Hand-over after my visit to a contractor who fits out cold stores and dairies. They need an open diesel generator set on a skid, to stand in existing plant rooms and carry the whole site when the grid fails. They would take 300 a year. It's a middle-priced product: they compare offers, but a set that won't start costs them a store full of goods.

What they asked for:
- 135 kVA at power factor 0.8, 400 V three-phase with neutral, 50 Hz, for as long as the outage lasts.
- Ten hours at that load without refuelling.
- It must pass a doorway 1,250 mm wide and 1,900 mm high, and stand in a bay 3,000 mm long. Dry mass is at most 1,850 kg.
- A crane with a spreader sets it down, sometimes with a full tank.
- Rooms are at -10 to 35 °C, with dripping pipes overhead. They want IP23 on the electrical side.
- People walk past it while it runs, so guards must keep to the reach distances of ISO 13857.
- Offices share the floor slab, so vibration must stay in the set.
- The room's air outlet is in the wall at one end of the bay, and the heat has to leave there. The site supplies the silencer.
- Load cables come up from a floor duct as four single cores with M10 lugs. Some sites earth the neutral themselves, others expect us to do it.
- It must start with no outside power.

For whoever plans the making: we have sheet and plate shops, welding, machining, a coil-winding shop, powder coating, wiring benches and a load test bed. Foundries, forges, moulders, extruders, stampers, board assemblers and the usual engine, bearing and switchgear dealers supply us.

The designer's answer:

**What 135 kVA asks of the engine**

The load is 135 kVA, or 108 kW. I build for the 150 kVA class, so that a set doesn't spend its life at its limit: 120 kW, and 150,000 / (1.732 x 400) = 217 A. I estimate 9.5 kW of loss in the alternator and 5 kW for the cooling fan. That makes 134.5 kW, and I choose a 135 kW engine. At the customer's load it gives about 122 kW, so a tenth is in hand. At the full 150 kVA there is almost nothing.

Fifty hertz leaves two sensible speeds. A two-pole alternator at 3,000 rpm is smaller, but an engine with a 124 mm stroke would then run at a mean piston speed of 12.4 m/s instead of 6.2, which is wrong for long outages. So it is four poles and 1,500 rpm, with 135,000 / 157 = 860 N m at the shaft. A naturally aspirated diesel at about 7.5 bar mean pressure would need some 14 litres for that torque. A turbocharged, charge-cooled six does it with 6.7, and weighs about 500 kg. I buy it complete, with standard SAE 3 housing and SAE 11.5 flywheel faces.

**One line of machinery, 3 metres of bay**

The cooling pack stands at the outlet end, then the engine, then the alternator. A two-bearing alternator would need a flexible coupling and alignment. I use one bearing: three steel discs of 1.52 mm bolt the rotor to the flywheel, and a cast adaptor joins the housings. The crank then locates the rotor lengthwise, so the rear 6310 bearing has 2 mm to slide in its seat.

Slip rings would wear and shed dust, so the alternator is brushless. A small exciter on the same shaft feeds the main field through six rotating diodes. The main air gap is 1.5 mm. A fan on the shaft draws air in at the rear and throws it out between the adaptor's six arms.

The fuel goes into the skid. At 0.21 kg/kWh, 135 kW burns 135 x 0.21 / 0.84 = 34 litres an hour, so ten hours need 340. A separate tank would take floor from the bay. Between the rails there is room for one 2,150 x 876 x 260 mm, which holds about 475 litres. The suction pipe ends 24 mm above the floor and strands some 45 litres. With 5% left for expansion, about 405 can be used.

The rails are folded channels 320 mm high in 4.76 mm S235. With fluids the set weighs about 2,040 kg, so each of the four shackle holes takes 5 kN. The holes are in ribs within 70 mm of the bearers that carry the machinery, so lifting hardly bends the rails. Even with all 20 kN midway between ribs 1,412 mm apart, and only the web counted, the stress is 3.53 kN m / 81,000 mm³ = 44 MPa, against a yield of 235.

**Keeping the shake off the floor, and off everything else**

Engine and alternator sit as one unit on four captive rubber mounts. The rear pair carries the alternator and about a quarter of the engine, (500 + 125) / 2 = 310 kg each, against a rating of 400. Stops limit travel to 3 mm up and down and 2.5 mm sideways.

Those few millimetres decide where the other modules go. The fan runs with 12 mm round its tips. If the cooling pack stood on the skid, the unit could rock by 6 mm across mounts 456 mm apart. At the fan's axis, 600 mm higher, that is 8 mm, and sway makes it more than 10, which leaves less than 2 mm for errors in the build. So the pack hangs on two arms from the engine's front feet, and fan and ring move together.

The switchgear must not shake. On top of the alternator, a cabinet 1,260 mm high would also reach 2.3 m and miss the doorway. It stands on the skid instead, and a box reaches from it over the terminals. The gap round the moving terminal saddle is 8 to 19 mm, closed by a sponge frame. Cables and looms cross it with slack.

**Getting the heat out of one end**

The fan pushes, so the air leaves through the coolers toward the wall. I estimate 60 kW from the radiator and 25 kW from the charge cooler into 3 m³/s. One behind the other, the first cooler would warm the second's air: 25 kW alone is about 7 K. They stand side by side, 860 mm wide together.

**217 A from winding to cable**

Copper pillars carry the current through the terminal board. Cables of 95 mm² lead to bars of 25 x 6.35 mm. The bars' narrowest section is beside the 9 mm hole at the breaker: even with all the current in it, 217 / (11 x 6.35) = 3.1 A/mm². Their upright runs stand 25 mm apart, the necks that lead to the breaker 15. A four-pole 250 A breaker protects the set, and the load bars end in M10 holes above an aluminium gland plate, where single cores induce far less heat than in steel. A removable link earths the neutral. A 100 Ah battery starts the engine, and a rail charger keeps it full while the grid is up.

**How 300 a year get made**

Nearly all structure is laser-cut and folded sheet: S235 for load, DC01 for panels and most guards. Press tools wouldn't pay. Laminations are the exception: a stator core of 320 mm takes 640 sheets of 0.5 mm, or 192,000 a year, so they are stamped. Adaptor and end bracket are sand-cast iron, stiff round the registers. The charge cooler's tanks are sand-cast A356, which welds to the core. The controller's bezel is moulded in ABS because of its many bosses, though 300 a year barely carry the tool. Engine, radiator, mounts, breaker, bearing, filters and hoses are bought.

Assembly starts with the coated skid. The tank is lowered in, then end plates and bearers with mounts go on. The stator frame is welded, both its end rings are machined true to the stator bore, and then it is wound. The balanced rotor is threaded in, the engine is coupled, and the pair is lowered onto the mounts. Fan, cooling pack, guards, air cleaner and hoses follow, then cabinet, cables, battery and covers.

**Check against the brief**

- Output: met on paper, with 150 kVA for 135; to be proved on the load bed. For as long as an outage lasts: not shown until the engine's dealer confirms 122 kW as continuous.
- Ten hours: met, about 12 at the estimated burn.
- Doorway and bay: met. The set is 1,100 mm wide, 1,658 high over the air cleaner's indicator, and 2,674 long over the end plates' bolt heads.
- Mass: met by estimate, 1,615 kg dry, 65 of them in the skid's floor and end walls of 3 mm steel; to be weighed.
- Lifting with a full tank: met, 5 kN a point, with a spreader wider than the skid, as the slings must pass outside the rails' lips. If two holes took it all, 10 kN / (16 x 9.53) = 66 MPa beside each, well under yield.
- -10 to 35 °C, IP23 and vibration in the slab: to be tested.
- Guards: met on paper. The cooling fan's side slots are 10 mm wide with the blades 100 mm behind, where 80 are needed. The alternator's fan is only 52 mm behind its air screens, where slots of 9.5 mm would need 80, so they are 7.5 mm wide, which needs 20. They stand close together to keep the open area, and the airflow through them is to be measured. Beside the block the bare fan guards would leave 10 mm with the crank's damper some 30 mm inside, again short of 80. Strips of 3 mm steel welded to the guards leave 7 mm, and the damper is 21 mm behind their edge. Above the cylinder head 11.5 mm stay open, which needs 100: the hood reaches 75 mm below the head's top, and the fan's pulley is another 30 mm away. The 7 mm may grow by only 1, so the tolerance from block to guard has to be worked out. The gaps where the fan guards meet the engine are still to be tested with a probe.
- Air outlet: the coolers face it, but the model still lacks a duct to the wall, without which hot air returns to the fan.
- Starting: the battery gives 850 A for the starter's 450, but a start at -10 °C isn't shown. No engine heater is drawn; the dealer must say if one is needed.
- M10 lugs and neutral earthing: met by the layout. The load cables enter through the cabinet's front, 360 mm or more above the floor, so the duct has to end beside the skid, not under it; the contractor has yet to be asked.
- Price: not costed.

The tank has a single skin, and diesel on the floor burns and makes people slip. So the skid itself is a tray, with a floor and end walls of 3 mm steel welded tight between its rails: 0.9 x 2.4 x 0.257 m hold 555 litres, enough for the tank's 475 and a tenth more. Its seams are tested for leaks before it is coated. Water that drips in has to be pumped out at each service. As 35 litres already cut into that tenth, the tray needs a level switch, which isn't in the model yet.

Some weak spots remain. The laminate blocks in the rotor stand less heat than the windings' aramid paper, so their temperature needs measuring at full load before release; if it's too high for G10, they need a more heat-resistant grade. The slotted guards are too large to tumble, and their edges are brushed by hand. The rear bearing is ordered sealed on both sides, as it is replaced, not greased.

design.py (build123d, millimetres) builds the pieces and their assembly, and ends with product, the parts list, where each made piece names the folder of its shop programs. Its other words: bodies: what moves as one, the first standing still; joins: how the copies of a body hold; joints: a tree, each at 0 in the pose drawn; holds_by: the pair that keeps a setting, or hand, or load; stops: copies that meet at the end of a range; loops: pins that close a linkage; couples: gears, screws, belts and cables; followers: pushed along until they touch; springs: their two ends; order: each copy with the way it comes from, and how far; show: about six seconds of the product at work; comes_out: pulls right out; yearly: how many are made in a year; spec: the ratings, loads, sizes and flows of such a product; drives: what moves each axis; harnesses: wires and cables with their ends, holds and runs, cut to length; tolerances: datums, sizes and fits that matter, by piece. Part 1 of 9:

FILE: design.py
"""Open skid diesel generator set: 150 kVA, 400 V, 50 Hz at 1500 rpm."""

import math

from build123d import *


BEND_R = {0.25: 0.3, 1.52: 2, 1.9: 2, 2.66: 3, 3.04: 4, 4.76: 6, 6.35: 8, 9.53: 12}  # inside bend radius for each gauge
PITCH = {3: 0.5, 4: 0.7, 5: 0.8, 6: 1, 8: 1.25, 10: 1.5, 12: 1.75, 14: 2, 16: 2}
CLEAR = {4: 4.5, 5: 5.5, 6: 6.6, 8: 9, 10: 11, 12: 13.5, 14: 15, 16: 17.5}
TAP_DRILL = {4: 3.3, 5: 4.2, 6: 5, 8: 6.8, 10: 8.5, 12: 10.2}
CLINCH = {4: (5.4, 7.9, 2), 5: (6.4, 8.7, 2), 6: (8.7, 11, 4)}  # hole, body, height
WELD_NUTS = {6: (8, 11, 5, 0.75), 8: (10.5, 14, 6.5, 0.9), 10: (12.5, 17, 8, 1.15)}  # DIN 929: hole, flats, height, pilot
PRESS, TIGHT = 0.04, 0.09  # interference of pressed seats, and of large or rough ones
DRAFT, STOCK, CAST_R, CORE_R, CORE_PRINT = 2, 3, 4, 2.5, 40  # castings and mouldings: degrees of draft, machining stock, fillets, edges and prints of cores
EDGE = 1  # chamfer of turned pieces
EDGE_BREAK, HAND_GIRTH = 0.3, 250  # ground on the rims of rails and panels, and round windows that a hand can enter
SIDES = (-1, 1)  # near, far

# ---- Skid: origin on the floor, in the middle of the radiator end
SKID_L, SKID_W, SKID_H = 2656, 1100, 320
RAIL_T, RAIL_FLANGE, RAIL_LIP = 4.76, 100, 35
WEB_Y = SKID_W / 2 - RAIL_FLANGE
RIB_T, RIB_X = 6.35, (1243, 1618)
LIFT_T, LIFT_X, LIFT_EYE, LIFT_EYE_D = 9.53, (592, 2004), (515, 165), 38  # ribs with shackle holes, about 700 each way from the centre of mass
END_RIB_X = (RAIL_T + RIB_T / 2, SKID_L - RAIL_T - RIB_T / 2)
END_BOLT_Y, END_BOLT_Z = 505, (46, 160, 274)
END_BOLTS = [(s * END_BOLT_Y, z) for s in SIDES for z in END_BOLT_Z]
ANCHOR_X, ANCHOR_Y = (250, 1328, 2406), 498
EARTH_BOSS, EARTH_BOSS_D, EARTH_BOSS_H = (-505, 110), 38, 15
FLOOR_W, FLOOR_H = 140, 30  # bearers under the tank
BUND_X, BUND_H, BUND_SEAM = (52, 2452), 260, 40  # the skid's tray: its ends, the height of its end walls and of the floor's seams on the rails
SILL_X, SILL_W, SILL_H = 2515, 110, 60  # across the skid, under the cabinet's right wall
BEARER_X = (649, 1938)
BEARER_L, BEARER_W, BEARER_H, BEARER_T, BEARER_FLANGE, CAP_INSET = 996, 140, 130, 6.35, 50, 8
BEARER_BOLTS = [(x, y) for x in (-98, 98) for y in (-478, 478)]
MOUNT_Y, MOUNT_D, MOUNT_H, MOUNT_PLATE, MOUNT_STUD = 228, 110, 60, 4, 45  # the height under load
MOUNT_RUBBER_D, MOUNT_CUP_D, MOUNT_WALL, MOUNT_SWAY, MOUNT_BOUNCE = 76, 82, 2.5, 2.5, 3  # sway and bounce: travel each way to the stops
MOUNTS = [(x, s * MOUNT_Y) for x in BEARER_X for s in SIDES]
BEARER_TOP = SKID_H + BEARER_H
MOUNT_TOP = BEARER_TOP + MOUNT_H

# ---- Tank: origin under the middle of its front end
TANK_X, TANK_L, TANK_W, TANK_H, TANK_T = 210, 2150, 876, 260, 2.66  # 470 litres
BAFFLE_X = (540, 1080, 1620)
TANK_BOLT_OUT, TANK_BOLT_Y, FLOOR_OUT = 32, 240, 10
TANK_BOLTS = [(x, s * TANK_BOLT_Y) for x in (-TANK_BOLT_OUT, TANK_L + TANK_BOLT_OUT) for s in SIDES]
TANK_LUG, TANK_LUG_EYE, TANK_LUG_FOOT = 54, 22, 56
FILLER, FILLER_THREAD, FILLER_PITCH, FILLER_H, FILLER_SPIGOT = (980, -215), 72, 3, 30, 68
FILLER_D, FILLER_BORE, FILLER_RELIEF = 76, 60, (10, 16, 67.6)  # the relief: from, to, diameter
STANDPIPES = [(880, -80), (835, -235)]  # suction, return
TANK_PLUGS = [(1220, -182), (165, 240)]
DRAIN = (370, 22)
BOSS_D, BOSS_H, BOSS_SPIGOT, BOSS_THREAD, BOSS_PITCH, SEAL_T = 38, 12, 26, 18, 1.5, 1.5
SENDER, SENDER_D, SENDER_FLANGE_T, SENDER_HOLE, SENDER_SPIGOT, SENDER_CIRCLE = (1390, -100), 76, 15, 40, 46, 54  # five-hole sender flange
GASKET_D, GASKET_T, GASKET_SQUEEZE, SENDER_THREAD_L = 70, 2, 0.4, 9
SENDER_SEAT = TANK_H + SENDER_FLANGE_T + GASKET_T - GASKET_SQUEEZE
BARB_D, BARB_L, FUEL_HOSE_D, STANDPIPE_HEX = 10, 26, 17, 22

# ---- Battery: origin under the middle of its tray, on the far rail
BATTERY_X, BATTERY_Y = 1222, 415
BATTERY_L, BATTERY_W, BATTERY_H, POST_H, TRAY_T = 353, 175, 190, 17, 3.04
POSTS = [(145, -58, 19.5), (-145, -58, 17.9)]  # battery post + and -, taper 1 in 9
POST_REACH, POST_SCREW, TRAY_BOLT_Y, STRAP_GAP = 45, (23, POST_H / 2), 110, 38
TRAY_BOLTS = [(s * 150, TRAY_BOLT_Y) for s in SIDES]
STRAP_BOLTS = [(0, s * TRAY_BOLT_Y) for s in SIDES]

# ---- Engine: origin on the crank axis, in the block's front face
ENGINE_X, AXIS_Z = 590, 770
BLOCK_L, GEAR_CASE_END, HOUSING_END = 780, 835, 955
PAN_RAIL, DECK, HEAD_TOP, COVER_TOP = -110, 325, 425, 518
SKIRT_Y, WALL_Y, PLENUM_Y, EXHAUST_Y = 138, -125, -180, 105
BORE, THROW, ROD_L, CROWN = 107, 62, 192, 70.5
MAIN_D, CRANKPIN_D, GUDGEON_D = 83, 69, 40
CYLINDER_PITCH = 120
CYLINDER_X = [90 + CYLINDER_PITCH * k for k in range(6)]
MAIN_X = [CYLINDER_X[0] + CYLINDER_PITCH * (k - 0.5) for k in range(7)]
MAIN_W, MAIN_SEAT, CAP_Y, CAP_SEAT, CAP_H, MAIN_BOLT_Y, END_WALL = 28, 88, 78, 60, 72, 60, 14
JOURNAL_W, END_FLOAT, THRUST_D = 34, 0.3, 108
THRUST_T = (JOURNAL_W - MAIN_W - END_FLOAT) / 2
BIG_END_W, BIG_END_SEAT, ROD_BOLT_Y, ROD_BOLT_SEAT, OIL_PLAY = 39.6, 73, 44, 24, 0.1
GUDGEON_L, GUDGEON_CLIP, RING_Z, RING_H, RING_ROOT = 86, (1.5, 42.5), (38, 48, 58), 3, 98  # the clip: thickness, groove
FLYWHEEL_X, FLYWHEEL_WEB, CRANK_FLANGE_D, CRANK_NOSE, DAMPER_SEAT = 855, 886, 130, -16, -50
FLYWHEEL_BOLTS, DAMPER_BOLTS = (102, 8, 22.5), (54, 4, 45)  # circle, count, first
HEAD_GASKET_T, HEAD_BOLTS = 1.2, [(min(max(x, 38), BLOCK_L - 38), s * 52) for x in MAIN_X for s in SIDES]
WATER_HOLES, WATER_HOLE_D, BYPASS, BYPASS_D = [(x, 72) for x in CYLINDER_X], 14, (55, 91), 10  # through deck and gasket
OIL_PUMP_W, OIL_PUMP_D, LOBES, LOBE_CIRCLE, LOBE_D, ECCENTRIC = 10, 140, 12, 128, 20, 4  # 27 cm3 a turn, 41 l/min
FRONT_COVER_T, FRONT_SCREWS, RELIEF = 14, [(-64, -73), (64, -73), (83, 25), (-90, 14), (58, 140)], (-7, 78)
RELIEF_D, RELIEF_Y = 9, (-8, -30, -70, -80)  # seat, the spring's two ends, the plug's head
FRONT_SEAL, REAR_SEAL = (MAIN_D, 95, 6, 81.4), (CRANK_FLANGE_D, 150, 8, 127.8)  # shaft, seat, width, the free lip
OIL_SUCTION, PICKUP_D, OIL_DELIVERY, GALLERY, OIL_WAY_D = (-92, -46), 22, (80, 140), (106, 90), 12
OIL_PORTS, OIL_COOLER_PORTS, OIL_FILTER, COOLER_FACE = [(180, 195), (320, 195)], [(200, 250), (300, 250)], (250, 200), 100
FILTER_SEAT, FILTER_HEAD_TOP, COOLER_SCREWS = 185, 225, [(x, z) for x in (162, 338) for z in (215, 286)]
FIRING = (0, 480, 240, 600, 120, 360)  # crank angle at which each cylinder fires: 1-5-3-6-2-4
GEAR_MODULE, CRANK_TEETH, CAM_TEETH, GEAR_X = 2.75, 36, 72, (792, 817)
CAM_ANGLE, CAM_REACH = 130, GEAR_MODULE * (CRANK_TEETH + CAM_TEETH) / 2
CAM = (CAM_REACH * math.cos(math.radians(CAM_ANGLE)), CAM_REACH * math.sin(math.radians(CAM_ANGLE)))
CAM_JOURNAL, CAM_BASE, CAM_NOSE, CAM_LIFT = 54, 20, 10, 6
FUEL_MODULE, FUEL_TEETH, FUEL_GEAR_X, FUEL_ANGLE, FUEL_SHAFT_D = 2.5, (60, 30), (818, 829), 202, 18  # from the camshaft, at crank speed
FUEL_PUMP = tuple(c + FUEL_MODULE * sum(FUEL_TEETH) / 2 * part(math.radians(FUEL_ANGLE)) for c, part in zip(CAM, (math.cos, math.sin)))
VALVE_OFFSET, VALVE_SEAT, VALVE_TIP, PORT_Z = 26, DECK + 5, 470, 375
VALVES = [(x + s * VALVE_OFFSET, fires + peak) for x, fires in zip(CYLINDER_X, FIRING) for s, peak in ((-1, 465), (1, 255))]  # place, crank angle of full lift
ROCKER, ROCKER_SHAFT, RETAINER, SPRING_WIRE = (-55, 482), 20, 460, 3.5
ROCKER_ARM = ROCKER[0] - CAM[0]
INJECTOR_Y, INJECTOR_COLLAR, CLAMP_SCREW_Y, INJECTOR_SOCKET = 16, 432, 38, (772, 48, 488)
INJECTORS, PEDESTAL_SCREWS = [(x, INJECTOR_Y) for x in CYLINDER_X], [(s * 9, ROCKER[0]) for s in SIDES]
SAE_PILOT, SAE_CIRCLE, HOUSING_R = 409.6, 428.6, 245  # SAE housing 3
DISC_D, DISC_CIRCLE, DISC_DEPTH = 352.4, 333.4, 39.6  # SAE flywheel 11.5
PULLEY_X, BELT_X, BELT_T = (-76, -42), (-73, -45), 4.5
FAN_Z, FAN_D, FAN_SEAT, FAN_DISC, FAN_CIRCLE = 310, 660, -146, 4, 64
PULLEYS = {"crank": (0, 0, 90), "tensioner": (42, 160, 35), "water pump": (150, 125, 50), "charger": (215, 280, 31.5), "fan": (0, FAN_Z, 75)}  # y, z, radius, in the order that the belt runs
TENSIONER_PIVOT, PUMP_SHAFT_D, PUMP_BEARING_D, PUMP_X = (-45, 152), 20, 38, (-28, -4, 4, 28)  # the water pump's nose, seal, chamber and eye
PAD_Y, FOOT_T, FOOT_X = 155, 9.53, (-95, 120)
FOOT_BOLTS = [(x, z) for x in (40, 95) for z in (-55, -5)]
TURBO, TURBINE_X, COMPRESSOR_X, SNOUT_END = (285, 400), 340, 465, 545
COMPRESSOR_MOUTH, EXHAUST_X, EXHAUST_TOP = 255, 215, 505
TURBO_SHAFT_D, TURBO_BUSH_D, TURBO_BUSH_X, TURBO_BUSH_L, TURBO_JOINT, TURBO_OIL_X = 12, 18, (372, 410), 10, 386, 403
TURBINE_BACK, COMPRESSOR_BACK, TURBO_NECK_R, TURBO_FEED, TURBO_DRAIN = TURBINE_X + 22, COMPRESSOR_X - 38, 38, (OIL_FILTER[0], 165), (345, -20)
MANIFOLD_FLANGE_T, MANIFOLD_BOLTS = 12, [(x + VALVE_OFFSET, PORT_Z + s * 32) for x in CYLINDER_X for s in SIDES]
TURBO_FOOT, TURBO_FOOT_Y, TURBO_BOLTS = (116, 72, 10), 195, [(TURBINE_X + u, PORT_Z + v) for u in (-48, 48) for v in (-24, 24)]
MANIFOLD_GUARD_Y, MANIFOLD_GUARD_X, MANIFOLD_GUARD_BOLTS = 202, (520, 775), [(x, PORT_Z) for x in (542, 718)]
TURBINE_GUARD_Y, TURBINE_GUARD_X, TURBINE_GUARD_BOLTS = 385, (160, 385), [(TURBINE_X, TURBO[1] + s * 30) for s in SIDES]
GUARD_BOSS_D, GUARD_THREAD_L, HEAT_SLOT = 20, 14, (8, 32)
HOUSING_BOLTS, HOUSING_BOLT_SEAT = [(105, 40), (60, 150), (100, -80), (-100, -80), (-105, -28)], 841  # through both housings into the block
THERMOSTAT, THERMOSTAT_TOP, THERMOSTAT_RIM, OUTLET_FLANGE_T = (55, 140), 500, (52, 2), 10
OUTLET_SCREWS = [(THERMOSTAT[0] + s * 24, THERMOSTAT[1] + s * 24) for s in SIDES]
PUMP_INLET, PUMP_INLET_END = (55, 125), 262
STARTER, SOLENOID, SOLENOID_X, STARTER_SOCKET = (213, 0), (225, 78), 640, (745, 213, -75)
STARTER_FLANGE_T, STARTER_EARS = 12, (136, 2, 40)  # circle, count, first
CHARGER_STUD, CHARGER_BACK, BLOCK_EARTH, BLOCK_EARTH_Y = (245, 310), 115, (540, -66), 156
FUEL_FILTER, RAIL = (418, -232), (-150, 450)
FUEL_PIPE_D, FUEL_PIPE_BORE = 7, 3
FUEL_PUMP_NOSE, TO_FILTER, FROM_FILTER, TO_RAIL, FILTER_PORT_Z, FILTER_ROOM = 690, (-182, 62), (-184, 84), (-196, 60), 456, (242, 392)  # the pump's ports
INJECTOR_LINES = [(290, 254, 500, 440), (315, 270, 486, 450), (395, 330, 500, 445), (490, 450, 506, 445), (530, 570, 498, 445), (650, 690, 500, 445)]  # x on the rail, x into the rocker box, crown, level inside
LINE_SEALS, LINE_SEAL_D = [(entry, level) for _, entry, _, level in INJECTOR_LINES], 12
RETURN_BARB, FEED_BARB = (640, -215, 320), (730, -225, 10)
RETURN_GALLERY_Z, RETURN_TOP, RAIL_RELIEF, OVERFLOW = 380, 414, (595, -192), (738, -210, 144)  # outlets of the rail's relief valve and the pump's overflow valve
LEAK_OFF, LEAK_OFF_Y, LEAK_OFF_Z = (643, -169), INJECTOR_Y + 5, HEAD_TOP - 4  # the outlet, and the drilling past the injectors
MODULE_SOCKET, SOCKET_TILT = (138, -222, 90), 30
MODULE_END, OIL_SENSOR, WATER_SENSOR, RING_GEAR_X, METERING_VALVE = 164, (700, 118, 135), (-20, 385), (868, 886), (-238, 92)
SPEED_SENSOR, SENSOR_D, SENSOR_H = Rot(-45, 0, 0) * Pos(sum(RING_GEAR_X) / 2, 0, HOUSING_R + 3), 14, 24
PLENUM_FLOOR, GEAR_CASE_TOP, PLENUM_SADDLES, GEAR_CASE_SADDLES = 345, 310, [(x, -160) for x in (300, 445, 590, 735)], [(815, -80), (815, 60)]
HEAD_SADDLE, BLOCK_SADDLE = (84, 400), (745, 270)
POST_X, POST_BOLTS = 875, [(s * 55, 282) for s in SIDES]
SEPARATOR_PAD_Y, SEPARATOR_PLATE_T, SEPARATOR = -262, 6.35, (885, -330)
SEPARATOR_PLATE_BOLTS = [(SEPARATOR[0], z) for z in (-10, 60)]
SEPARATOR_BOLTS = [(SEPARATOR[0] + s * 20, 195) for s in SIDES]
SEPARATOR_IN, SEPARATOR_OUT, SEPARATOR_ROOM = (905, -393, 155), (824, -292, 155), (30, 150)
CLEANER_Z, CLEANER_X, CLEANER_R, INTAKE_D = 708, (755, 1170), 135, 102
DUST_VALVE, DUST_VALVE_D = Pos(CLEANER_X[1] - 38, 0, CLEANER_Z) * Rot(152, 0, 0), 36
SHELF_TOP, SHELF_LIP, SHELF_END, SHELF_W, POST_T = 543, 470, 1050, 216, 4.76
CLEANER_BOLTS = [(x, s * 60) for x in (960, 1025) for s in SIDES]

# ---- Cooling pack: origin on the fan axis, in the front face
PACK_X, PACK_W, PACK_H, CORE_H, COOLER_D = 85, 860, 1020, 800, 115
SIDE_T, SHROUD_T, GUARD_T, ARM_T, CROSS_T = 3.04, 1.9, 1.52, 9.53, 4.76
PACK_IN = PACK_W / 2 - SIDE_T
SPLIT_Y = -160  # radiator on the far side of it, charge cooler on the near side
RADIATOR_Y = (SPLIT_Y + SHROUD_T, PACK_IN - SHROUD_T)
CHARGE_Y, CHARGE_FINS = (-PACK_IN, SPLIT_Y - 3), range(-404, -170, 19)
EAR_END, SHROUD_END, RING_END, RING_D = 129, 318, 365, 684
GUARD_X, GUARD_TOP, GUARD_IN, HOOD_W = (286, 495), 330, 110, 586
SIDE_BOLTS = [(x, s * 490) for x in (23, 102) for s in SIDES]
EDGE_BOLT_Y, EDGE_BOLT_Z = 413, (-248, 0, 248)
FRAME_BOLTS = [(y, s * 445) for y in (-95, 388) for s in SIDES]
SHROUD_TAB_Y, SHROUD_BOLT_Z = (-182, 270), 423
GUARD_BOLTS = [(300, -335), (300, 270)]
HOOD_BOLTS = [(x, s * 312) for s in SIDES for x in (350, 460)]
TONGUE_Y, TONGUE_Z = 128, 230  # the hood's tongue is bolted to both guards
TONGUE_BOLTS = [(s * TONGUE_Y, TONGUE_Z) for s in SIDES]
ARM_Y, CRADLE_TOP, CRADLE_X, PAD_T = 305, -532, (12, 112), 12
ARM_NECK, ARM_FLANGE, ARM_NOSE, PAD_SLEEVE_D = (-556, -514), 55, 280, 16  # the neck's lower and upper edge
SHROUD_FEET = [(298, s * 337) for s in SIDES]  # with the coolers' feet they hold the pack upright
ARM_BOLTS = [(x, z) for x in (432, 492) for z in (-515, -450)]
GUARD_FOOT = (440, SHROUD_FEET[1][1])
FINGER_SLOT, FINGER_PITCH, FINGER_REACH, CRANK_DAMPER_R = 7.5, 12, 20, 122  # ISO 13857: what runs stays 20 behind a slot of up to 8
WELL_X, WELL_Y, WELL_D, WELL_BOLTS = 418, 100, 44, [(x, s * 118) for s in SIDES for x in (436, 476)]  # under the crank pulley
GUARD_STRIPS = {  # on the backs of the guards, 7 from the engine: y from and to, z from and to
    "Near guard strip": (-122, -110, -394, 115), "Far guard strip": (97, 122, -394, -250), "Pump guard strip": (97, 122, -121, -106),
    "Head guard strip": (97, 122, 47, 115), "Well guard strip": (-130, 130, -426, -399)}
COOLER_FEET = [(42, -280), (42, 0), (42, 250)]
RADIATOR_CAP, NECK_TOP = (72, 45), 540
WATER_D, PIPE_D, PIPE_WALL, HOSE_WALL, HOSE_LAP = 50.8, 76.2, 2, 5, 40
TOP_SPIGOT, BOTTOM_SPIGOT, WATER_SPIGOT_END = (THERMOSTAT[1], 462), (370, -455), 180
COLD, COLD_SPIGOT_END, HUMP_X, COLD_TUBE_X, DROP_X = (-312, 460), 295, (240, 420), 365, 712
HOT, HOT_SPIGOT_END, HOT_CROSS_X, HOT_START_Y, HOT_Y, HOT_BEND = (-250, -452), 270, 365, -135, 235, 114.3
FERRULE_H, FERRULE_D, BAND_T, HOSE_GRIP = 23, 92, 0.8, 0.2
FERRULE = [(0, FERRULE_D / 2), (3, FERRULE_D / 2), (6, PIPE_D / 2), (FERRULE_H, PIPE_D / 2)]
COLD_TUBE_L = DROP_X - PIPE_D - COLD_TUBE_X
HOT_WALL, BEAD_D, BEAD_IN = 3, 1.6, 6  # a bead keeps each hose from blowing off
PIPE_STAY_X, PIPE_STAY_T, PIPE_STAY_BOLTS = (10, 110), 4.76, [(x, -214) for x in (25, 95)]  # on the far engine foot
CHARGE_WALL, NOTCH_D, CHARGE_FOOT_D, CHARGE_THREAD_L, FOOT_THREAD_L = 6, 45, 28, 20, 26
CHARGE_BACK, CHARGE_PAD_Y, CHARGE_STOCK = COOLER_D - 1, SHROUD_TAB_Y[0] - 13, STOCK + 2  # the cast back, and where the shroud's pad rises from it
CHARGE_TANKS = {1: (COLD, COLD_SPIGOT_END, (470, 30, 55)), -1: (HOT, HOT_SPIGOT_END, (452, 60, 113))}  # top, bottom: spigot, its end, floor and half widths of the notch
RISER = (PACK_X + DROP_X - ENGINE_X, COLD[0] + 2 * PIPE_D)  # on the engine
RISER_TOP = FAN_Z + COLD[1] - PIPE_D - FERRULE_H

# ---- Alternator: origin on the shaft, in the face of the flywheel housing
ADAPTOR_L, ADAPTOR_R, FLANGE_T, RING_T, RING_BORE, FRAME_CIRCLE = 165, 250, 14, 18, 436, 466
FRAME_END, WRAPPER_T = 715, 4.76
REAR_FOOT_X = BEARER_X[1] - ENGINE_X - HOUSING_END
FOOT_FRONT, FOOT_BACK = REAR_FOOT_X - 80, REAR_FOOT_X + 80
FACETS = [(20, 247), (55, 234), (90, 216.5), (125, 234), (160, 247)]  # inside of half the frame: direction, distance from the shaft
SCREEN_T, SCREEN_ANGLE, SCREEN_SCREW_ANGLE = 1.52, 89.5, 80
SCREEN_X, SCREEN_SCREW_X = (0.5, ADAPTOR_L - 0.5), (FLANGE_T / 2, ADAPTOR_L - FLANGE_T / 2)
SCREEN_ROWS = [(ADAPTOR_L / 2 + s * 2, ADAPTOR_L / 2 + s * 64) for s in SIDES]
SCREEN_SLOTS = [2.5 * k for k in range(-27, 16)]
CORE_X, CORE_L, STATOR_D, STATOR_BORE, AIR_GAP, OVERHANG = 270, 320, 430, 280, 1.5, 75
LAMINATION_T, LINER_T, LINER_CUFF, WEDGE_W, WEDGE_T = 0.5, 0.25, 6, 9, 2
STATOR_SLOTS = (48, 142, 176.5, 9.5, 14)  # count, inner and outer radius, width at each
POLE_W, SHOE_W, SHOE_R, COIL_W, COIL_FOOT, POLE_BLOCK_T, POLE_BLOCK_R = 80, 162, 108, 36, 48, 8, 3.5
V_BLOCK_L, V_BLOCK_X, SUPPORT_D, SUPPORT_Y, COIL_CAP_W, COIL_CAP_T = 70, (CORE_L / 4, 3 * CORE_L / 4), 15.875, 19, 76.2, 3.175  # what braces the field coils
DAMPER_D, DAMPER_CIRCLE, DAMPER_T, DAMPER_STEP = 7.938, 256, 3.04, 18
COIL_END, END_WINDING_R = DAMPER_T + POLE_BLOCK_T + COIL_W, 186
LANDING_W, LANDING_T, LANDING_ANGLES = 38.1, 22.225, [FACETS[k][0] + half for half in (0, 180) for k in (1, 3)]  # bars between core and frame
HUB_SEAT, FAN_BORE, COLLAR_D, CORE_SEAT, NECK_D, EXCITER_SEAT, CARRIER_SEAT = 70, 75, 90, 80, 74, 65, 62
SHAFT_X, CIRCLIP_GROOVE, CIRCLIP_SLOT = (-46, 881), 47, 2.15  # circlip DIN 471 50 x 2
HUB_D, HUB_FLANGE_D, HUB_FLANGE_T, CLAMP_RING_T = 110, 168, 28, 4.76
ROTOR_FAN_R, ROTOR_FAN_T, BLADES, BLADE_END, FAN_GRIP_D, FAN_EYE = 198, 8, 11, 128, 106, 64
AIR_BAFFLE_X, AIR_BAFFLE_T, AIR_BAFFLE_EYE, AIR_BAFFLE_D, RING_THROAT = BLADE_END + 4, 1.52, 292, 408, 410
INLET_X, INLET_PITCH, INLETS = (608, 684), 16, {235: (-64, 6), 270: (-72, 10), 305: (-16, 6)}  # under the frame, by facet: first slot, count
DISC_T, DISCS, HUB_CIRCLE, HUB_END, ROTOR_FAN_X = 1.52, 3, 136, 60, (70, 140)
DISC_BACK = DISCS * DISC_T - DISC_DEPTH
DISC_RIM, DISC_BORE = DISC_D - 0.1, HUB_SEAT + 0.1  # SAE disc 11.5
KEY_L, KEY_W, KEY_H, KEY_DEPTH, HUB_KEY_DEPTH = 56, 20, 12, 7.5, 4.9  # parallel key DIN 6885
KEYS = [(15, HUB_SEAT), (104, FAN_BORE)]
EXCITER_X, EXCITER_L, EXCITER_D, EXCITER_BORE, EXCITER_GAP, EXCITER_OVERHANG = 712, 55, 290, 182, 0.7, 18
EXCITER_POLES, EXCITER_POLE_W, EXCITER_COIL_R, EXCITER_COIL_W, EXCITER_COIL_END = 12, 26, (97, 123.5), 11.5, 6
ARMATURE_SLOTS = (18, 60, 85, 7, 14)
EXCITER_SHOE_W, EXCITER_YOKE_R, EXCITER_WEDGE_W, EXCITER_CUFF = 38, 128, 12, 3
RECTIFIER_X, CARRIER_D, CARRIER_T, SINK_T, SINK_GAP, DIODE_CIRCLE, DIODE_TAG = 792, 178, 9.53, 4.76, 16, 124, (3.5, 17)
DIODE_ANGLES, PHASE_LEAD_R, FIELD_LEAD_R, FIELD_LEAD_HOLE = (35, 90, 145), 81, 46, 14
VARISTOR, VARISTOR_TAB_T = (64, 16), 0.8  # its screws
BEARING_X, BEARING_BORE, BEARING_D, BEARING_W, BEARING_FLOAT = 847, 50, 110, 27, 2  # 6310
O_RING_X = BEARING_X + BEARING_W / 2
BRACKET_END, BRACKET_R, BRACKET_PILOT, BRACKET_CIRCLE, COVER_CIRCLE, COVER_T = 884, 221, 380, 412, 280, 1.52
BRACKET_WALL, BRACKET_HUB_D, BRACKET_EYE = 18, 136, 96
BAND_X = (FRAME_END + FLANGE_T + 1, BRACKET_END)
SADDLE_X, SADDLE_Y, SADDLE_TOP, SADDLE_T = (335, 690), (-90, 46), 275, 4.76
TERMINAL_X, TERMINAL_Y, TERMINAL_W, TERMINAL_T = (SADDLE_X[0], 640), sum(SADDLE_Y) / 2, 116, 19.05
PILLAR_D, PILLAR_HEAD_D, PILLAR_HEAD, PILLAR_PROUD = 22, 25.4, 10, 1
LUG_ANGLES, PEG, PEG_D, PEG_HOLE, PEG_H = (-30, 30, -30, 0), (30, 11.5), 6.35, 6.4, 15  # two pegs keep each stator lug from turning
TERMINALS = [(390 + 55 * k, TERMINAL_Y) for k in range(4)]  # N, U, V, W
TERMINAL_BOLTS = [(x, TERMINAL_Y + s * 42) for x in (TERMINAL_X[0] + 14, TERMINAL_X[1] - 14) for s in SIDES]
LEAD_WINDOW, FIELD_GROMMET, GROMMET_HOLE = (598, 688, -80, 34), (670, 18), 16

# ---- Cabinet: origin at its lower front corner on the engine's side, level with the skid's top
CABINET_X, CABINET_W, CABINET_D, CABINET_H, PANEL_T = 1836, 648, 160, 1260, 1.9
LINK_FLOOR, LINK_TOP, LINK_END, LINK_CORNER = 685, 1024, 563, 65
FASCIA_Z, COVER_Z, SHELF_Z, RETURN_W = 1005, 222, 208, 52
SCREW_X = (40, CABINET_W - 40)
COVER_SCREWS = [(x, z) for x in SCREW_X for z in (273, 615, 957)]
RAIL_SCREWS = [(CABINET_W / 2 + s * 160, 994) for s in SIDES]
LOWER_SCREWS = [(SCREW_X[0], 188), (SCREW_X[1], 188), (SCREW_X[1], 37)]
FASCIA_SCREWS = [(86, 1040), (86, 1237)]
LINK_FLANGE = 30
LINK_SCREWS = [(LINK_END - LINK_FLANGE / 2, z) for z in (755, 980)]
REGULATOR, REGULATOR_SIZE, STANDOFF_H, BOARD_T = (324, 862), (140, 100), 16, 1.6
REGULATOR_SCREWS = [(REGULATOR[0] + s * 54, REGULATOR[1]) for s in SIDES]
REGULATOR_HOLES = [(u, v) for u in (-62, 62) for v in (-42, 42)]
GLANDS, GLAND_H = [(90, 346), (90, 251)], 30
CABINET_FOOT_T, LEFT_FOOT, RIGHT_FOOT = 4.76, (160, 32), (64, 45)  # the cabinet's feet: gauge; reach and height of each
LEFT_FOOT_BOLTS, CABINET_EARTH = [(x, y) for x in (62, 142) for y in (32, 128)], (78, 100)
RIGHT_FOOT_BOLTS, SILL_BOLTS = [(CABINET_W + x, 22) for x in (29, 51)], [(CABINET_W + 29, 138)]
SADDLE_GAP, LINK_SEAL, LINK_SEAL_X, LINK_SEAL_Y = (8, 12), 20, (305, FRAME_END), (-112, 76)  # the mounts' stops let the saddle move 5 along and 9 across
LEDGE, LID_LIP, LEDGE_SCREWS = 30, 12, [(CABINET_W / 2 + 264 * k, CABINET_D + 18) for k in (-1, 0, 1)]
BREAKER, BREAKER_L, BREAKER_W, BREAKER_D, NOSE = (CABINET_W / 2, 541), 161, 140, 86, (60, 128, 24)
RECESS_W, RECESS_H, RECESS_D = 178, 204, 52
LOUVRE, LOUVRE_PITCH, LOUVRE_COUNT, LOUVRE_Z = (68, 14, 6), (103, 24), 5, 296
LOUVRES = [(CABINET_W / 2 + LOUVRE_PITCH[0] * (column - LOUVRE_COUNT // 2), LOUVRE_Z + LOUVRE_PITCH[1] * row) for column in range(LOUVRE_COUNT) for row in range(LOUVRE_COUNT)]
RECESS_SCREWS = [(BREAKER[0] + u, BREAKER[1] + v) for u, v in ((-105, 0), (105, 0), (0, -118), (0, 118))]
COVER_HOLES = {CLEAR[6]: COVER_SCREWS + RAIL_SCREWS + RECESS_SCREWS, 5: [(x, z) for x, _ in RAIL_SCREWS for z in (248, 277)]}
LOWER_HOLES = [(x, COVER_Z - 8) for x, _ in RAIL_SCREWS]
COVER_EDGES, WINDOW_R = (COVER_Z + 1, FASCIA_Z - 0.5), 3
TOGGLE_PIVOT, TOGGLE_SWING = 76, 30
CONTACT_AXIS, CONTACT_SHAFT_D, BRIDGE, CONTACT_TIP, LINK_CRANK, LINK_PIN, LINK_T = 42, 20, (60, 6, 10), (22, 30), 17, 4, 3  # two breaks of 12 mm in each pole
CHAMBER, STRAP_W, STRAP_T, CHUTE_X = (110, 40, 21), 16, 4, (34, 49)
PLATE_Y = 140  # face of the mounting plate
POLE_Z, PAD_X, PAD_H = (52.5, 17.5, -17.5, -52.5), 70, 30  # W, V, U, N
BREAKER_SCREWS = [(BREAKER[0] + u, BREAKER[1] + v) for u in (-45, 45) for v in (-35, 35)]
BAR_W, BAR_T, BAR_NECK, BAR_X, BAR_REACH = 25, 6.35, 20, (105, 155, 205, 255), 235
BAR_HOLES, INSULATOR_Z, CT_Z = (12.5, 42.5), 162, (74, 114, 74)  # bar end 25
LOAD_REACH, LOAD_INSULATOR_Z = 142, 72  # the load bars end 188 above the gland plate, each over its own gland
BARRIER_X, BARRIER_T, BARRIER_Z, BREAKER_STEP = (76, 138), 2, (-35, 0, 35), (57, 4)  # the step: where it begins, depth
SHIELD_T, SHIELD_POST_H, LINE_SHIELD, LOAD_SHIELD = 3, 82.55, (32, 288, 460, 830), (382, 616, 335, 622)
LINE_POSTS, LOAD_POSTS = [(44, 472), (44, 716), (276, 660)], [(394, 400), (604, 400), (604, 610)]
PADS = [(BREAKER[0] + s * PAD_X, BREAKER[1] - s * z) for s in SIDES for z in POLE_Z]
INSULATORS = [(BREAKER[0] + s * x, BREAKER[1] - s * z) for s, z in zip(SIDES, (INSULATOR_Z, LOAD_INSULATOR_Z)) for x in BAR_X]
DIN, DIN_L, DIN_H, DIN_FOOT = (453, 880), 280, 7.5, 5.5
DIN_SCREWS = [(DIN[0] + s * 131, DIN[1]) for s in SIDES]
EARTH_BAR, EARTH_BAR_L = (170, 340), 200
EARTH_SCREWS = [(EARTH_BAR[0] + s * 85, EARTH_BAR[1]) for s in SIDES]
EARTH_TAPS = [(EARTH_BAR[0] + x, EARTH_BAR[1]) for x in (-51, -17, 17, 51)]
NEUTRAL_TAP, EARTH_LINK_T, EARTH_GROMMET = (EARTH_TAPS[0][0], BREAKER[1] + POLE_Z[3]), 3.04, (EARTH_TAPS[1][0], 118)
GLAND_PLATE, GLAND_PLATE_T = (350, 638, 14, 134), 3.04
GLAND_PLATE_SCREWS = [(x, y) for x in (GLAND_PLATE[0] + 13, GLAND_PLATE[1] - 13) for y in (34, 114)]
STOP_BUTTON, LEGEND_T = (84, 1161), 3
CONTROLLER, BEZEL = (445, 1136), (296, 220, 22)
BEZEL_WALL, BEZEL_RECESS, BEZEL_RECESS_D = 3, 4, 11
GATE_DISH_D, GATE_DISH_H, KEYPAD_VENT_D = 12, 1, 6  # the gate lies sunk under the keypad, and drilled out it vents the keys
BEZEL_HOLES = [(u, v) for u in (-128, 128) for v in (-88, 88)]
BEZEL_SCREWS = [(CONTROLLER[0] + u, CONTROLLER[1] + v) for u, v in BEZEL_HOLES]
DISPLAY, DISPLAY_WINDOW = (-72, 36), (76, 62)
CONTROL_BOARD, CONTROL_BOARD_Z = (224, 170), 6
CONTROL_HOLES = [(u, v) for u in (-104, 104) for v in (-79, 79)]
DISPLAY_HEADER, KEYPAD_TAIL = (DISPLAY[0], DISPLAY[1] - 32.5), (20, 94)

# ---- What holds and ends the cables
LUGS = {95: (18, 25, 4.5, 50, 10), 70: (16, 22, 4, 44, 10), 50: (14, 20, 3.5, 42, 10), 16: (8.5, 17, 1.8, 36, 10)}  # by mm2: barrel, palm, its thickness, reach, stud
LOOM_D, CLIP_WALL, CLIP_LEG, CLIP_REACH = 18, 2.8, 2, 22
SUMP_CLIPS, SUMP_CLIP_Y = [(378, -122), (722, -122)], -156
HOUSING_CLIPS = [Rot(a - 90, 0, 0) * Pos(862, 0, HOUSING_R + 3) for a in (231, 305)]
FILTER_CLIP = (250, 250, 212)
STAY_X, STAY_H, STAY_D, STAY_THREAD_L = 215, 30, 15.875, 15
TIE_HOLES, TIE_HOLE, TIE_H = [(98, 463), (98, 806), (76, 998), (126, 1129)], 7, 7
ROOF_TIE_HOLES, PLATE_TIE_HOLES = [(x, 1040) for x in (485, 355, 225, 95)], [(315, 690), (450, 690), (580, 690), (325, 770), (602, 815), (602, 930)]
BEARER_EARTH, FOOT_EARTH, BONDING_SCREW = (-98, 385), (215, -222), (100 - BEARER_L / 2, 104)
STUD_FLANGE, STUD_L = (13, 3), 15  # earth studs M6, welded on inside
EARTH_STRAPS = {  # the stud on each cover, and the one on the cabinet that its strap goes to
    "Fascia-1": (("y", 0, (270, 1222)), ("Cabinet roof-1", "-y", CABINET_D - PANEL_T, (270, 1222))),
    "Breaker cover-1": (("y", 0, (175, 445)), ("Mounting plate-1", "-y", PLATE_Y, (215, 440))),
    "Lower cover-1": (("y", 0, (80, 178)), ("Cabinet back-1", "-y", CABINET_D - PANEL_T, (80, 174))),
    "Link cover-1": (("-y", LINK_END, (520, 940)), ("Right side-1", "-x", CABINET_W - PANEL_T, (440, 940))),
}

# ---- Where the modules stand
SKID = Location()
TANK = Pos(TANK_X, 0, FLOOR_H)
BATTERY = Pos(BATTERY_X, BATTERY_Y, SKID_H)
ENGINE = Pos(ENGINE_X, 0, AXIS_Z)
PACK = Pos(PACK_X, 0, AXIS_Z + FAN_Z)
ALTERNATOR = Pos(ENGINE_X + HOUSING_END, 0, AXIS_Z)
CABINET = Pos(CABINET_X, -BEARER_L / 2, SKID_H)


# ======== Features. Each runs along an axis; u and v are the other two coordinates, in the order x, y, z.

ADD, CUT, KEEP = Mode.ADD, Mode.SUBTRACT, Mode.INTERSECT
WAYS = {"x": (1, 0, 0), "y": (0, 1, 0), "z": (0, 0, 1), "-x": (-1, 0, 0), "-y": (0, -1, 0), "-z": (0, 0, -1)}
CENTRE = [(0, 0)]


def spot(axis, level, u, v):
    return Vector({"x": (level, u, v), "y": (u, level, v), "z": (u, v, level)}[axis[-1]])


def on(module, *point):
    """A point of a module, in the frame of the set."""
    return (module * Pos(*point)).position


def polar(radius, angle, centre=(0, 0)):
    return (centre[0] + radius * math.cos(math.radians(angle)), centre[1] + radius * math.sin(math.radians(angle)))


def bolt_circle(diameter, count, start=0, centre=(0, 0)):
    return [polar(diameter / 2, start + 360 * k / count, centre) for k in range(count)]


def rect(u0, u1, v0, v1, radius=0):
    return [(u0, v0, radius), (u1, v0, radius), (u1, v1, radius), (u0, v1, radius)]


def pad(centre, width, height, radius=0):
    return rect(centre[0] - width / 2, centre[0] + width / 2, centre[1] - height / 2, centre[1] + height / 2, radius)


def hexagon(flats, centre=(0, 0)):
    return bolt_circle(flats / math.cos(math.radians(30)), 6, 0, centre)


def swung(corners, angle, centre=(0, 0)):
    """An outline turned about the origin, then moved to centre."""
    return [(*polar(v, angle + 90, polar(u, angle, centre)), *radius) for u, v, *radius in corners]


def around(corners, count, start=0):
    return [swung(corners, start + 360 * k / count) for k in range(count)]


def both_sides(half):
    """An outline that is symmetric about u = 0, from its one half."""
    return half + [(-u, *rest) for u, *rest in reversed(half)]


def track(points, radii, closed=False):
    """Straight runs through points, joined by arcs."""
    stations = []
    for k, (point, radius) in enumerate(zip(points, radii)):
        if radius:
            back, ahead = (points[k - 1] - point).normalized(), (points[(k + 1) % len(points)] - point).normalized()
            half = math.radians(back.get_angle(ahead)) / 2
            reach, rise = radius / math.tan(half), radius / math.sin(half) - radius
            stations.append([point + back * reach, point + (back + ahead).normalized() * rise, point + ahead * reach])
        else:
            stations.append([point])
    edges = []
    for k, station in enumerate(stations):
        if len(station) == 3:
            edges.append(Edge.make_three_point_arc(*station))
        start = stations[(k + 1) % len(stations)][0]
        if (closed or k < len(stations) - 1) and (start - station[-1]).length > 1e-6:
            edges.append(Edge.make_line(station[-1], start))
    return Wire(edges)


def sketch(axis, level, corners):
    """A face across an axis; a third number rounds that corner."""
    return Face(track([spot(axis, level, *c[:2]) for c in corners], [sum(c[2:]) for c in corners], closed=True))


def prism(axis, start, end, *outlines, mode=ADD):
    extrude([sketch(axis, min(start, end), corners) for corners in outlines], abs(end - start), dir=WAYS[axis], mode=mode)


def rounds(axis, start, end, diameter, spots=CENTRE, mode=ADD):
    discs = [Face(Wire.make_circle(diameter / 2, Plane(spot(axis, min(start, end), u, v), z_dir=WAYS[axis]))) for u, v in spots]
    extrude(discs, abs(end - start), dir=WAYS[axis], mode=mode)


def holes(axis, start, end, diameter, spots=CENTRE):
    rounds(axis, start, end, diameter, spots, CUT)


def blind_taps(axis, face, end, size, spots=CENTRE):
    """Threads from a face to end; the tap drill runs on for three pitches."""
    holes(axis, face, end, size, spots)
    holes(axis, end, end + math.copysign(3 * PITCH[size], end - face), TAP_DRILL[size], spots)


def tapered(axis, base, tip, *outlines, mode=ADD):
    """Prisms with a casting's draft: full size at the base, narrower toward the tip."""
    way = Vector(WAYS[axis]) * (tip - base)
    faces = [sketch(axis, base, corners) for corners in outlines]
    extrude([face if face.normal_at().dot(way) > 0 else -face for face in faces], way.length, taper=DRAFT, mode=mode)


def lean(height):
    return abs(height) * math.tan(math.radians(DRAFT))


def ridges(part, among=None):
    """The sharp outside edges, of all or among those given."""
    beside = {}
    for face in part.faces():
        for edge in face.edges():
            if among is None or edge in among:
                beside.setdefault(edge, []).append(face.normal_at(edge @ 0.5))
    return [edge for edge, (a, *others) in beside.items() for b in others if a.get_angle(b) > 20 and not part.is_inside(edge @ 0.5 + (a - b).normalized() * 0.3)]


def break_edges(panel, way):
    """Chamfers the rim and the windows of a panel's large face that looks this way."""
    face = panel.faces().filter_by(lambda face: face.normal_at() == Vector(WAYS[way])).sort_by(SortBy.AREA)[-1]
    rims = {edge for wire in face.wires() if wire.length > HAND_GIRTH for edge in wire.edges()}
    chamfer(ridges(panel.part, rims), EDGE_BREAK)


def turned(axis, profile, centre=(0, 0), mode=ADD):
    """Revolves a profile of (place along the axis, radius)."""
    points = [spot(axis, c[0], centre[0] + c[1], centre[1]) for c in profile]
    revolve(Face(track(points, [sum(c[2:]) for c in profile], closed=True)), Axis(spot(axis, 0, *centre), WAYS[axis]), mode=mode)


def cone(axis, base, tip, diameter, centre, mode=ADD):
    """A boss or cored hole with draft, of this diameter at its base."""
    turned(axis, [(base, 0), (base, diameter / 2), (tip, diameter / 2 - lean(tip - base)), (tip, 0)], centre, mode)


def sleeve(axis, start, end, outside, bore, centre=(0, 0)):
    turned(axis, rect(start, end, bore / 2, outside / 2), centre)


def bent(line, thickness, side=1):
    """Section of folded sheet. The metal lies left of the line, or right of it with side = -1."""
    points, inner = [Vector(*p) for p in line], BEND_R[thickness]
    ways = [(b - a).normalized() for a, b in zip(points, points[1:])]
    face, back = [], []
    for point, a, b in zip(points, ways[:1] + ways, ways + ways[-1:]):
        turn = side * a.cross(b).Z
        across = point + Vector(-a.Y - b.Y, a.X + b.X) * (side * thickness / (1 + a.dot(b)))
        radii = (0, 0) if abs(turn) < 1e-9 else (inner + thickness, inner) if turn > 0 else (inner, inner + thickness)
        face.append((point.X, point.Y, radii[0]))
        back.append((across.X, across.Y, radii[1]))
    return face + back[::-1]


def folded(axis, start, end, line, thickness, side=1):
    prism(axis, start, end, bent(line, thickness, side))


def piped(points, diameter, bend=0, bore=0, mode=ADD, limp=True):
    """Sweeps a tube through points. A limp one bends tighter where a run is short."""
    points, radii = [Vector(p) for p in points], []
    for a, b, c in zip(points, points[1:], points[2:]):
        room = 0.48 * min((a - b).length, (c - b).length) * math.tan(math.radians((a - b).get_angle(c - b)) / 2)
        radii.append(min(bend, room) if limp else bend)
    mouth = Plane(points[0], z_dir=points[1] - points[0])
    section = Face(Wire.make_circle(diameter / 2, mouth), [Wire.make_circle(bore / 2, mouth)] if bore else [])
    sweep(section, track(points, [0, *radii, 0]), mode=mode)


def teeth(module, count, start=0, centre=(0, 0), backlash=0.25):
    """Outline of a 20 degree involute gear with a tooth at the angle start."""
    pitch = module * count / 2
    base = pitch * math.cos(math.radians(20))
    unwound = lambda r: math.degrees(math.tan(math.acos(min(base / r, 1))) - math.acos(min(base / r, 1)))
    flank = [(r, 90 / count - math.degrees(backlash / pitch) / 2 + unwound(pitch) - unwound(r)) for r in (pitch - 1.25 * module, pitch - 0.6 * module, pitch, pitch + module)]
    tooth = [(r, -a) for r, a in flank] + flank[::-1]
    return [polar(r, start + 360 * k / count + a, centre) for k in range(count) for r, a in tooth]


# ======== Skid, tank and battery

def skid_rail(side, bolts, dressed):
    """Lipped channel, open outward; the lips' edges are broken once it is bent."""
    edge, web = side * SKID_W / 2, side * WEB_Y
    with BuildPart() as rail:
        folded("x", RAIL_T, SKID_L - RAIL_T, [(edge, SKID_H - RAIL_LIP), (edge, SKID_H), (web, SKID_H), (web, 0), (edge, 0), (edge, RAIL_LIP)], RAIL_T, side)
        if dressed:
            chamfer(rail.edges().filter_by(Axis.X).filter_by_position(Axis.Z, RAIL_LIP - 1, SKID_H - RAIL_LIP + 1), EDGE_BREAK)
        holes("z", SKID_H - RAIL_T, SKID_H, CLEAR[12], [(at + x, y) for at in BEARER_X for x, y in BEARER_BOLTS if y * side > 0])
        holes("z", SKID_H - RAIL_T, SKID_H, CLEAR[8], [(p.X, p.Y) for p in bolts])
        holes("z", 0, RAIL_T, 18, [(x, side * ANCHOR_Y) for x in ANCHOR_X])
    return rail.part


def make_near_rail(dressed=True):
    return skid_rail(-1, [on(CABINET, *p) for p in RIGHT_FOOT_BOLTS], dressed)


def make_far_rail(dressed=True):
    return skid_rail(1, [on(BATTERY, *p) for p in TRAY_BOLTS + STRAP_BOLTS[1:]], dressed)


def rail_rib(thickness):
    """Origin on the floor, under the inner face of the rail's web."""
    snipe, lip = 10, RAIL_FLANGE - RAIL_T
    low = [(RAIL_T, RAIL_T + snipe), (RAIL_T + snipe, RAIL_T), (lip - snipe, RAIL_T), (lip, RAIL_T + snipe), (lip, RAIL_LIP + 1), (RAIL_FLANGE, RAIL_LIP + 1)]
    with BuildPart() as rib:
        prism("x", -thickness / 2, thickness / 2, low + [(y, SKID_H - z) for y, z in reversed(low)])
    return rib.part


def make_rib():
    return rail_rib(RIB_T)


def make_lifting_rib():
    """The set hangs from a spreader by four shackles, 5 kN on each with a full tank."""
    with BuildPart() as rib:
        add(rail_rib(LIFT_T))
        holes("x", -LIFT_T / 2, LIFT_T / 2, LIFT_EYE_D, [(LIFT_EYE[0] - WEB_Y, LIFT_EYE[1])])
    return rib.part


def make_end_rib():
    with BuildPart() as rib:
        add(make_rib())
        holes("x", -RIB_T / 2, RIB_T / 2, CLEAR[10], [(END_BOLT_Y - WEB_Y, z) for z in END_BOLT_Z])
    return rib.part


def make_end_plate():
    flange, lift, relief = 38, 10, 16
    with BuildPart() as plate:
        folded("y", 7 - WEB_Y, WEB_Y - 7, [(flange, SKID_H), (0, SKID_H), (0, lift), (flange, lift)], RAIL_T)
        prism("x", 0, RAIL_T, both_sides([(WEB_Y, lift + relief), (WEB_Y, 0), (SKID_W / 2, 0, 5), (SKID_W / 2, SKID_H, 5), (WEB_Y, SKID_H), (WEB_Y, SKID_H - relief)]))
        holes("x", 0, RAIL_T, CLEAR[10], END_BOLTS)
    return plate.part


def make_earth_boss():
    with BuildPart() as boss:
        rounds("z", 0, EARTH_BOSS_H, EARTH_BOSS_D)
        chamfer(boss.edges().sort_by(Axis.Z)[-1], EDGE)
        holes("z", 0, EARTH_BOSS_H, 10)  # tapped M10 for the site's earth lead
    return boss.part

def make_skid_floor():
    """Makes the skid a tray for all that the tank holds; its sides are turned up and welded tight to the rails."""
    with BuildPart() as floor:
        folded("x", *BUND_X, both_sides([(-WEB_Y, BUND_SEAM), (-WEB_Y, 0)]), TRAY_T)
    return floor.part


def make_skid_end_wall():
    with BuildPart() as wall:
        prism("x", 0, TRAY_T, rect(-WEB_Y, WEB_Y, 0, BUND_H))
    return wall.part


def make_floor_bearer():
    half = FLOOR_W / 2
    with BuildPart() as bearer:
        folded("y", 8 - WEB_Y, WEB_Y - 8, [(half, TRAY_T), (half, FLOOR_H), (-half, FLOOR_H), (-half, TRAY_T)], TRAY_T)  # on the skid's floor, clear of its bends
        holes("z", 0, FLOOR_H, WELD_NUTS[10][0], [(FLOOR_OUT - TANK_BOLT_OUT, s * TANK_BOLT_Y) for s in SIDES])
    return bearer.part


def make_cabinet_sill():
    with BuildPart() as sill:
        folded("y", -WEB_Y, WEB_Y, both_sides([(SILL_W / 2, -SILL_H), (SILL_W / 2, 0)]), RAIL_T)
        holes("z", -RAIL_T, 0, WELD_NUTS[8][0], [(CABINET_X + x - SILL_X, y - BEARER_L / 2) for x, y in SILL_BOLTS])
    return sill.part


def make_front_bearer():
    half = BEARER_W / 2
    with BuildPart() as bearer:
        folded("y", -BEARER_L / 2, BEARER_L / 2, both_sides([(half + BEARER_FLANGE, BEARER_T), (half, BEARER_T), (half, BEARER_H)]), BEARER_T)
        holes("z", 0, BEARER_T, CLEAR[12], BEARER_BOLTS)
        holes("z", 0, BEARER_H, CLEAR[16], [(0, s * MOUNT_Y) for s in SIDES])
    return bearer.part


def make_rear_bearer():
    with BuildPart() as bearer:
        add(make_front_bearer())
        holes("z", 0, BEARER_H, 8, [(CABINET_X + x - BEARER_X[1], y - BEARER_L / 2) for x, y in [*LEFT_FOOT_BOLTS, CABINET_EARTH]])  # tapped M8
        holes("z", 0, BEARER_T, 10, [BEARER_EARTH])  # tapped M10, masked from paint
        holes("x", -BEARER_W / 2, BEARER_T - BEARER_W / 2, 8, [BONDING_SCREW])  # tapped M8, for the bond of the site's cable tray
    return bearer.part


def make_bearer_cap():
    half, top = BEARER_W / 2 - BEARER_T, BEARER_H - BEARER_T
    with BuildPart() as cap:
        prism("y", -RAIL_T / 2, RAIL_T / 2, both_sides([(half, 1), (half, top, BEND_R[BEARER_T] + 1)]))
    return cap.part


def mount_plate():
    turned("z", [(MOUNT_PLATE, 0), (MOUNT_PLATE, MOUNT_D / 2), (0, MOUNT_D / 2), (0, 8), (2 - MOUNT_STUD, 8), (-MOUNT_STUD, 6), (-MOUNT_STUD, 0)])


def make_mount_lower_plate():
    """Its cup's rim lies inside the upper plate's bell, and stops it in every direction."""
    r, rim, top = MOUNT_CUP_D / 2, MOUNT_D / 2 - MOUNT_WALL - MOUNT_SWAY, MOUNT_H - MOUNT_PLATE - MOUNT_BOUNCE
    with BuildPart() as plate:
        mount_plate()
        turned("z", [(MOUNT_PLATE, r), (top, r), (top, rim), (top - MOUNT_WALL, rim), (top - MOUNT_WALL, r + MOUNT_WALL), (MOUNT_PLATE, r + MOUNT_WALL)])
    return plate.part


def make_mount_upper_plate():
    r, lip, reach = MOUNT_D / 2, MOUNT_CUP_D / 2 + MOUNT_WALL + MOUNT_SWAY, MOUNT_PLATE + 2 * MOUNT_BOUNCE + MOUNT_WALL
    with BuildPart() as plate:
        mount_plate()
        turned("z", [(MOUNT_PLATE, r), (reach + MOUNT_WALL, r, MOUNT_WALL), (reach + MOUNT_WALL, lip), (reach, lip), (reach, r - MOUNT_WALL), (MOUNT_PLATE, r - MOUNT_WALL)])
    return plate.part


def make_mount_rubber():
    with BuildPart() as rubber:
        rounds("z", MOUNT_PLATE, MOUNT_H - MOUNT_PLATE, MOUNT_RUBBER_D)
    return rubber.part


def make_tank_shell():
    with BuildPart() as shell:
        folded("x", 0, TANK_L, both_sides([(-TANK_W / 2, TANK_H - TANK_T), (-TANK_W / 2, 0)]), TANK_T)
    return shell.part


def make_tank_rear_end():
    half = TANK_W / 2 - TANK_T
    with BuildPart() as end:
        prism("x", 0, TANK_T, both_sides([(half, TANK_T, BEND_R[TANK_T]), (half, TANK_H - TANK_T)]))
    return end.part


def make_tank_front_end():
    with BuildPart() as end:
        add(make_tank_rear_end())
        holes("x", 0, TANK_T, BOSS_SPIGOT + 0.4, [DRAIN])
    return end.part


def make_baffle():
    """Flanged plate; fuel passes its ends and its holes."""
    half, flange = TANK_W / 2 - 30, 30
    with BuildPart() as baffle:
        folded("y", -half, half, [(flange, TANK_H - TANK_T), (0, TANK_H - TANK_T), (0, TANK_T), (flange, TANK_T)], TANK_T)
        holes("x", 0, TANK_T, 110, [(y, TANK_H / 2) for y in (-270, -90, 90, 270)])
    return baffle.part


def make_tank_top():
    with BuildPart() as top:
        prism("z", -TANK_T, 0, rect(0, TANK_L, -TANK_W / 2, TANK_W / 2))
        holes("z", -TANK_T, 0, BOSS_SPIGOT + 0.4, STANDPIPES + TANK_PLUGS)
        holes("z", -TANK_T, 0, FILLER_SPIGOT + 0.4, [FILLER])
        holes("z", -TANK_T, 0, SENDER_SPIGOT + 0.4, [SENDER])
    return top.part
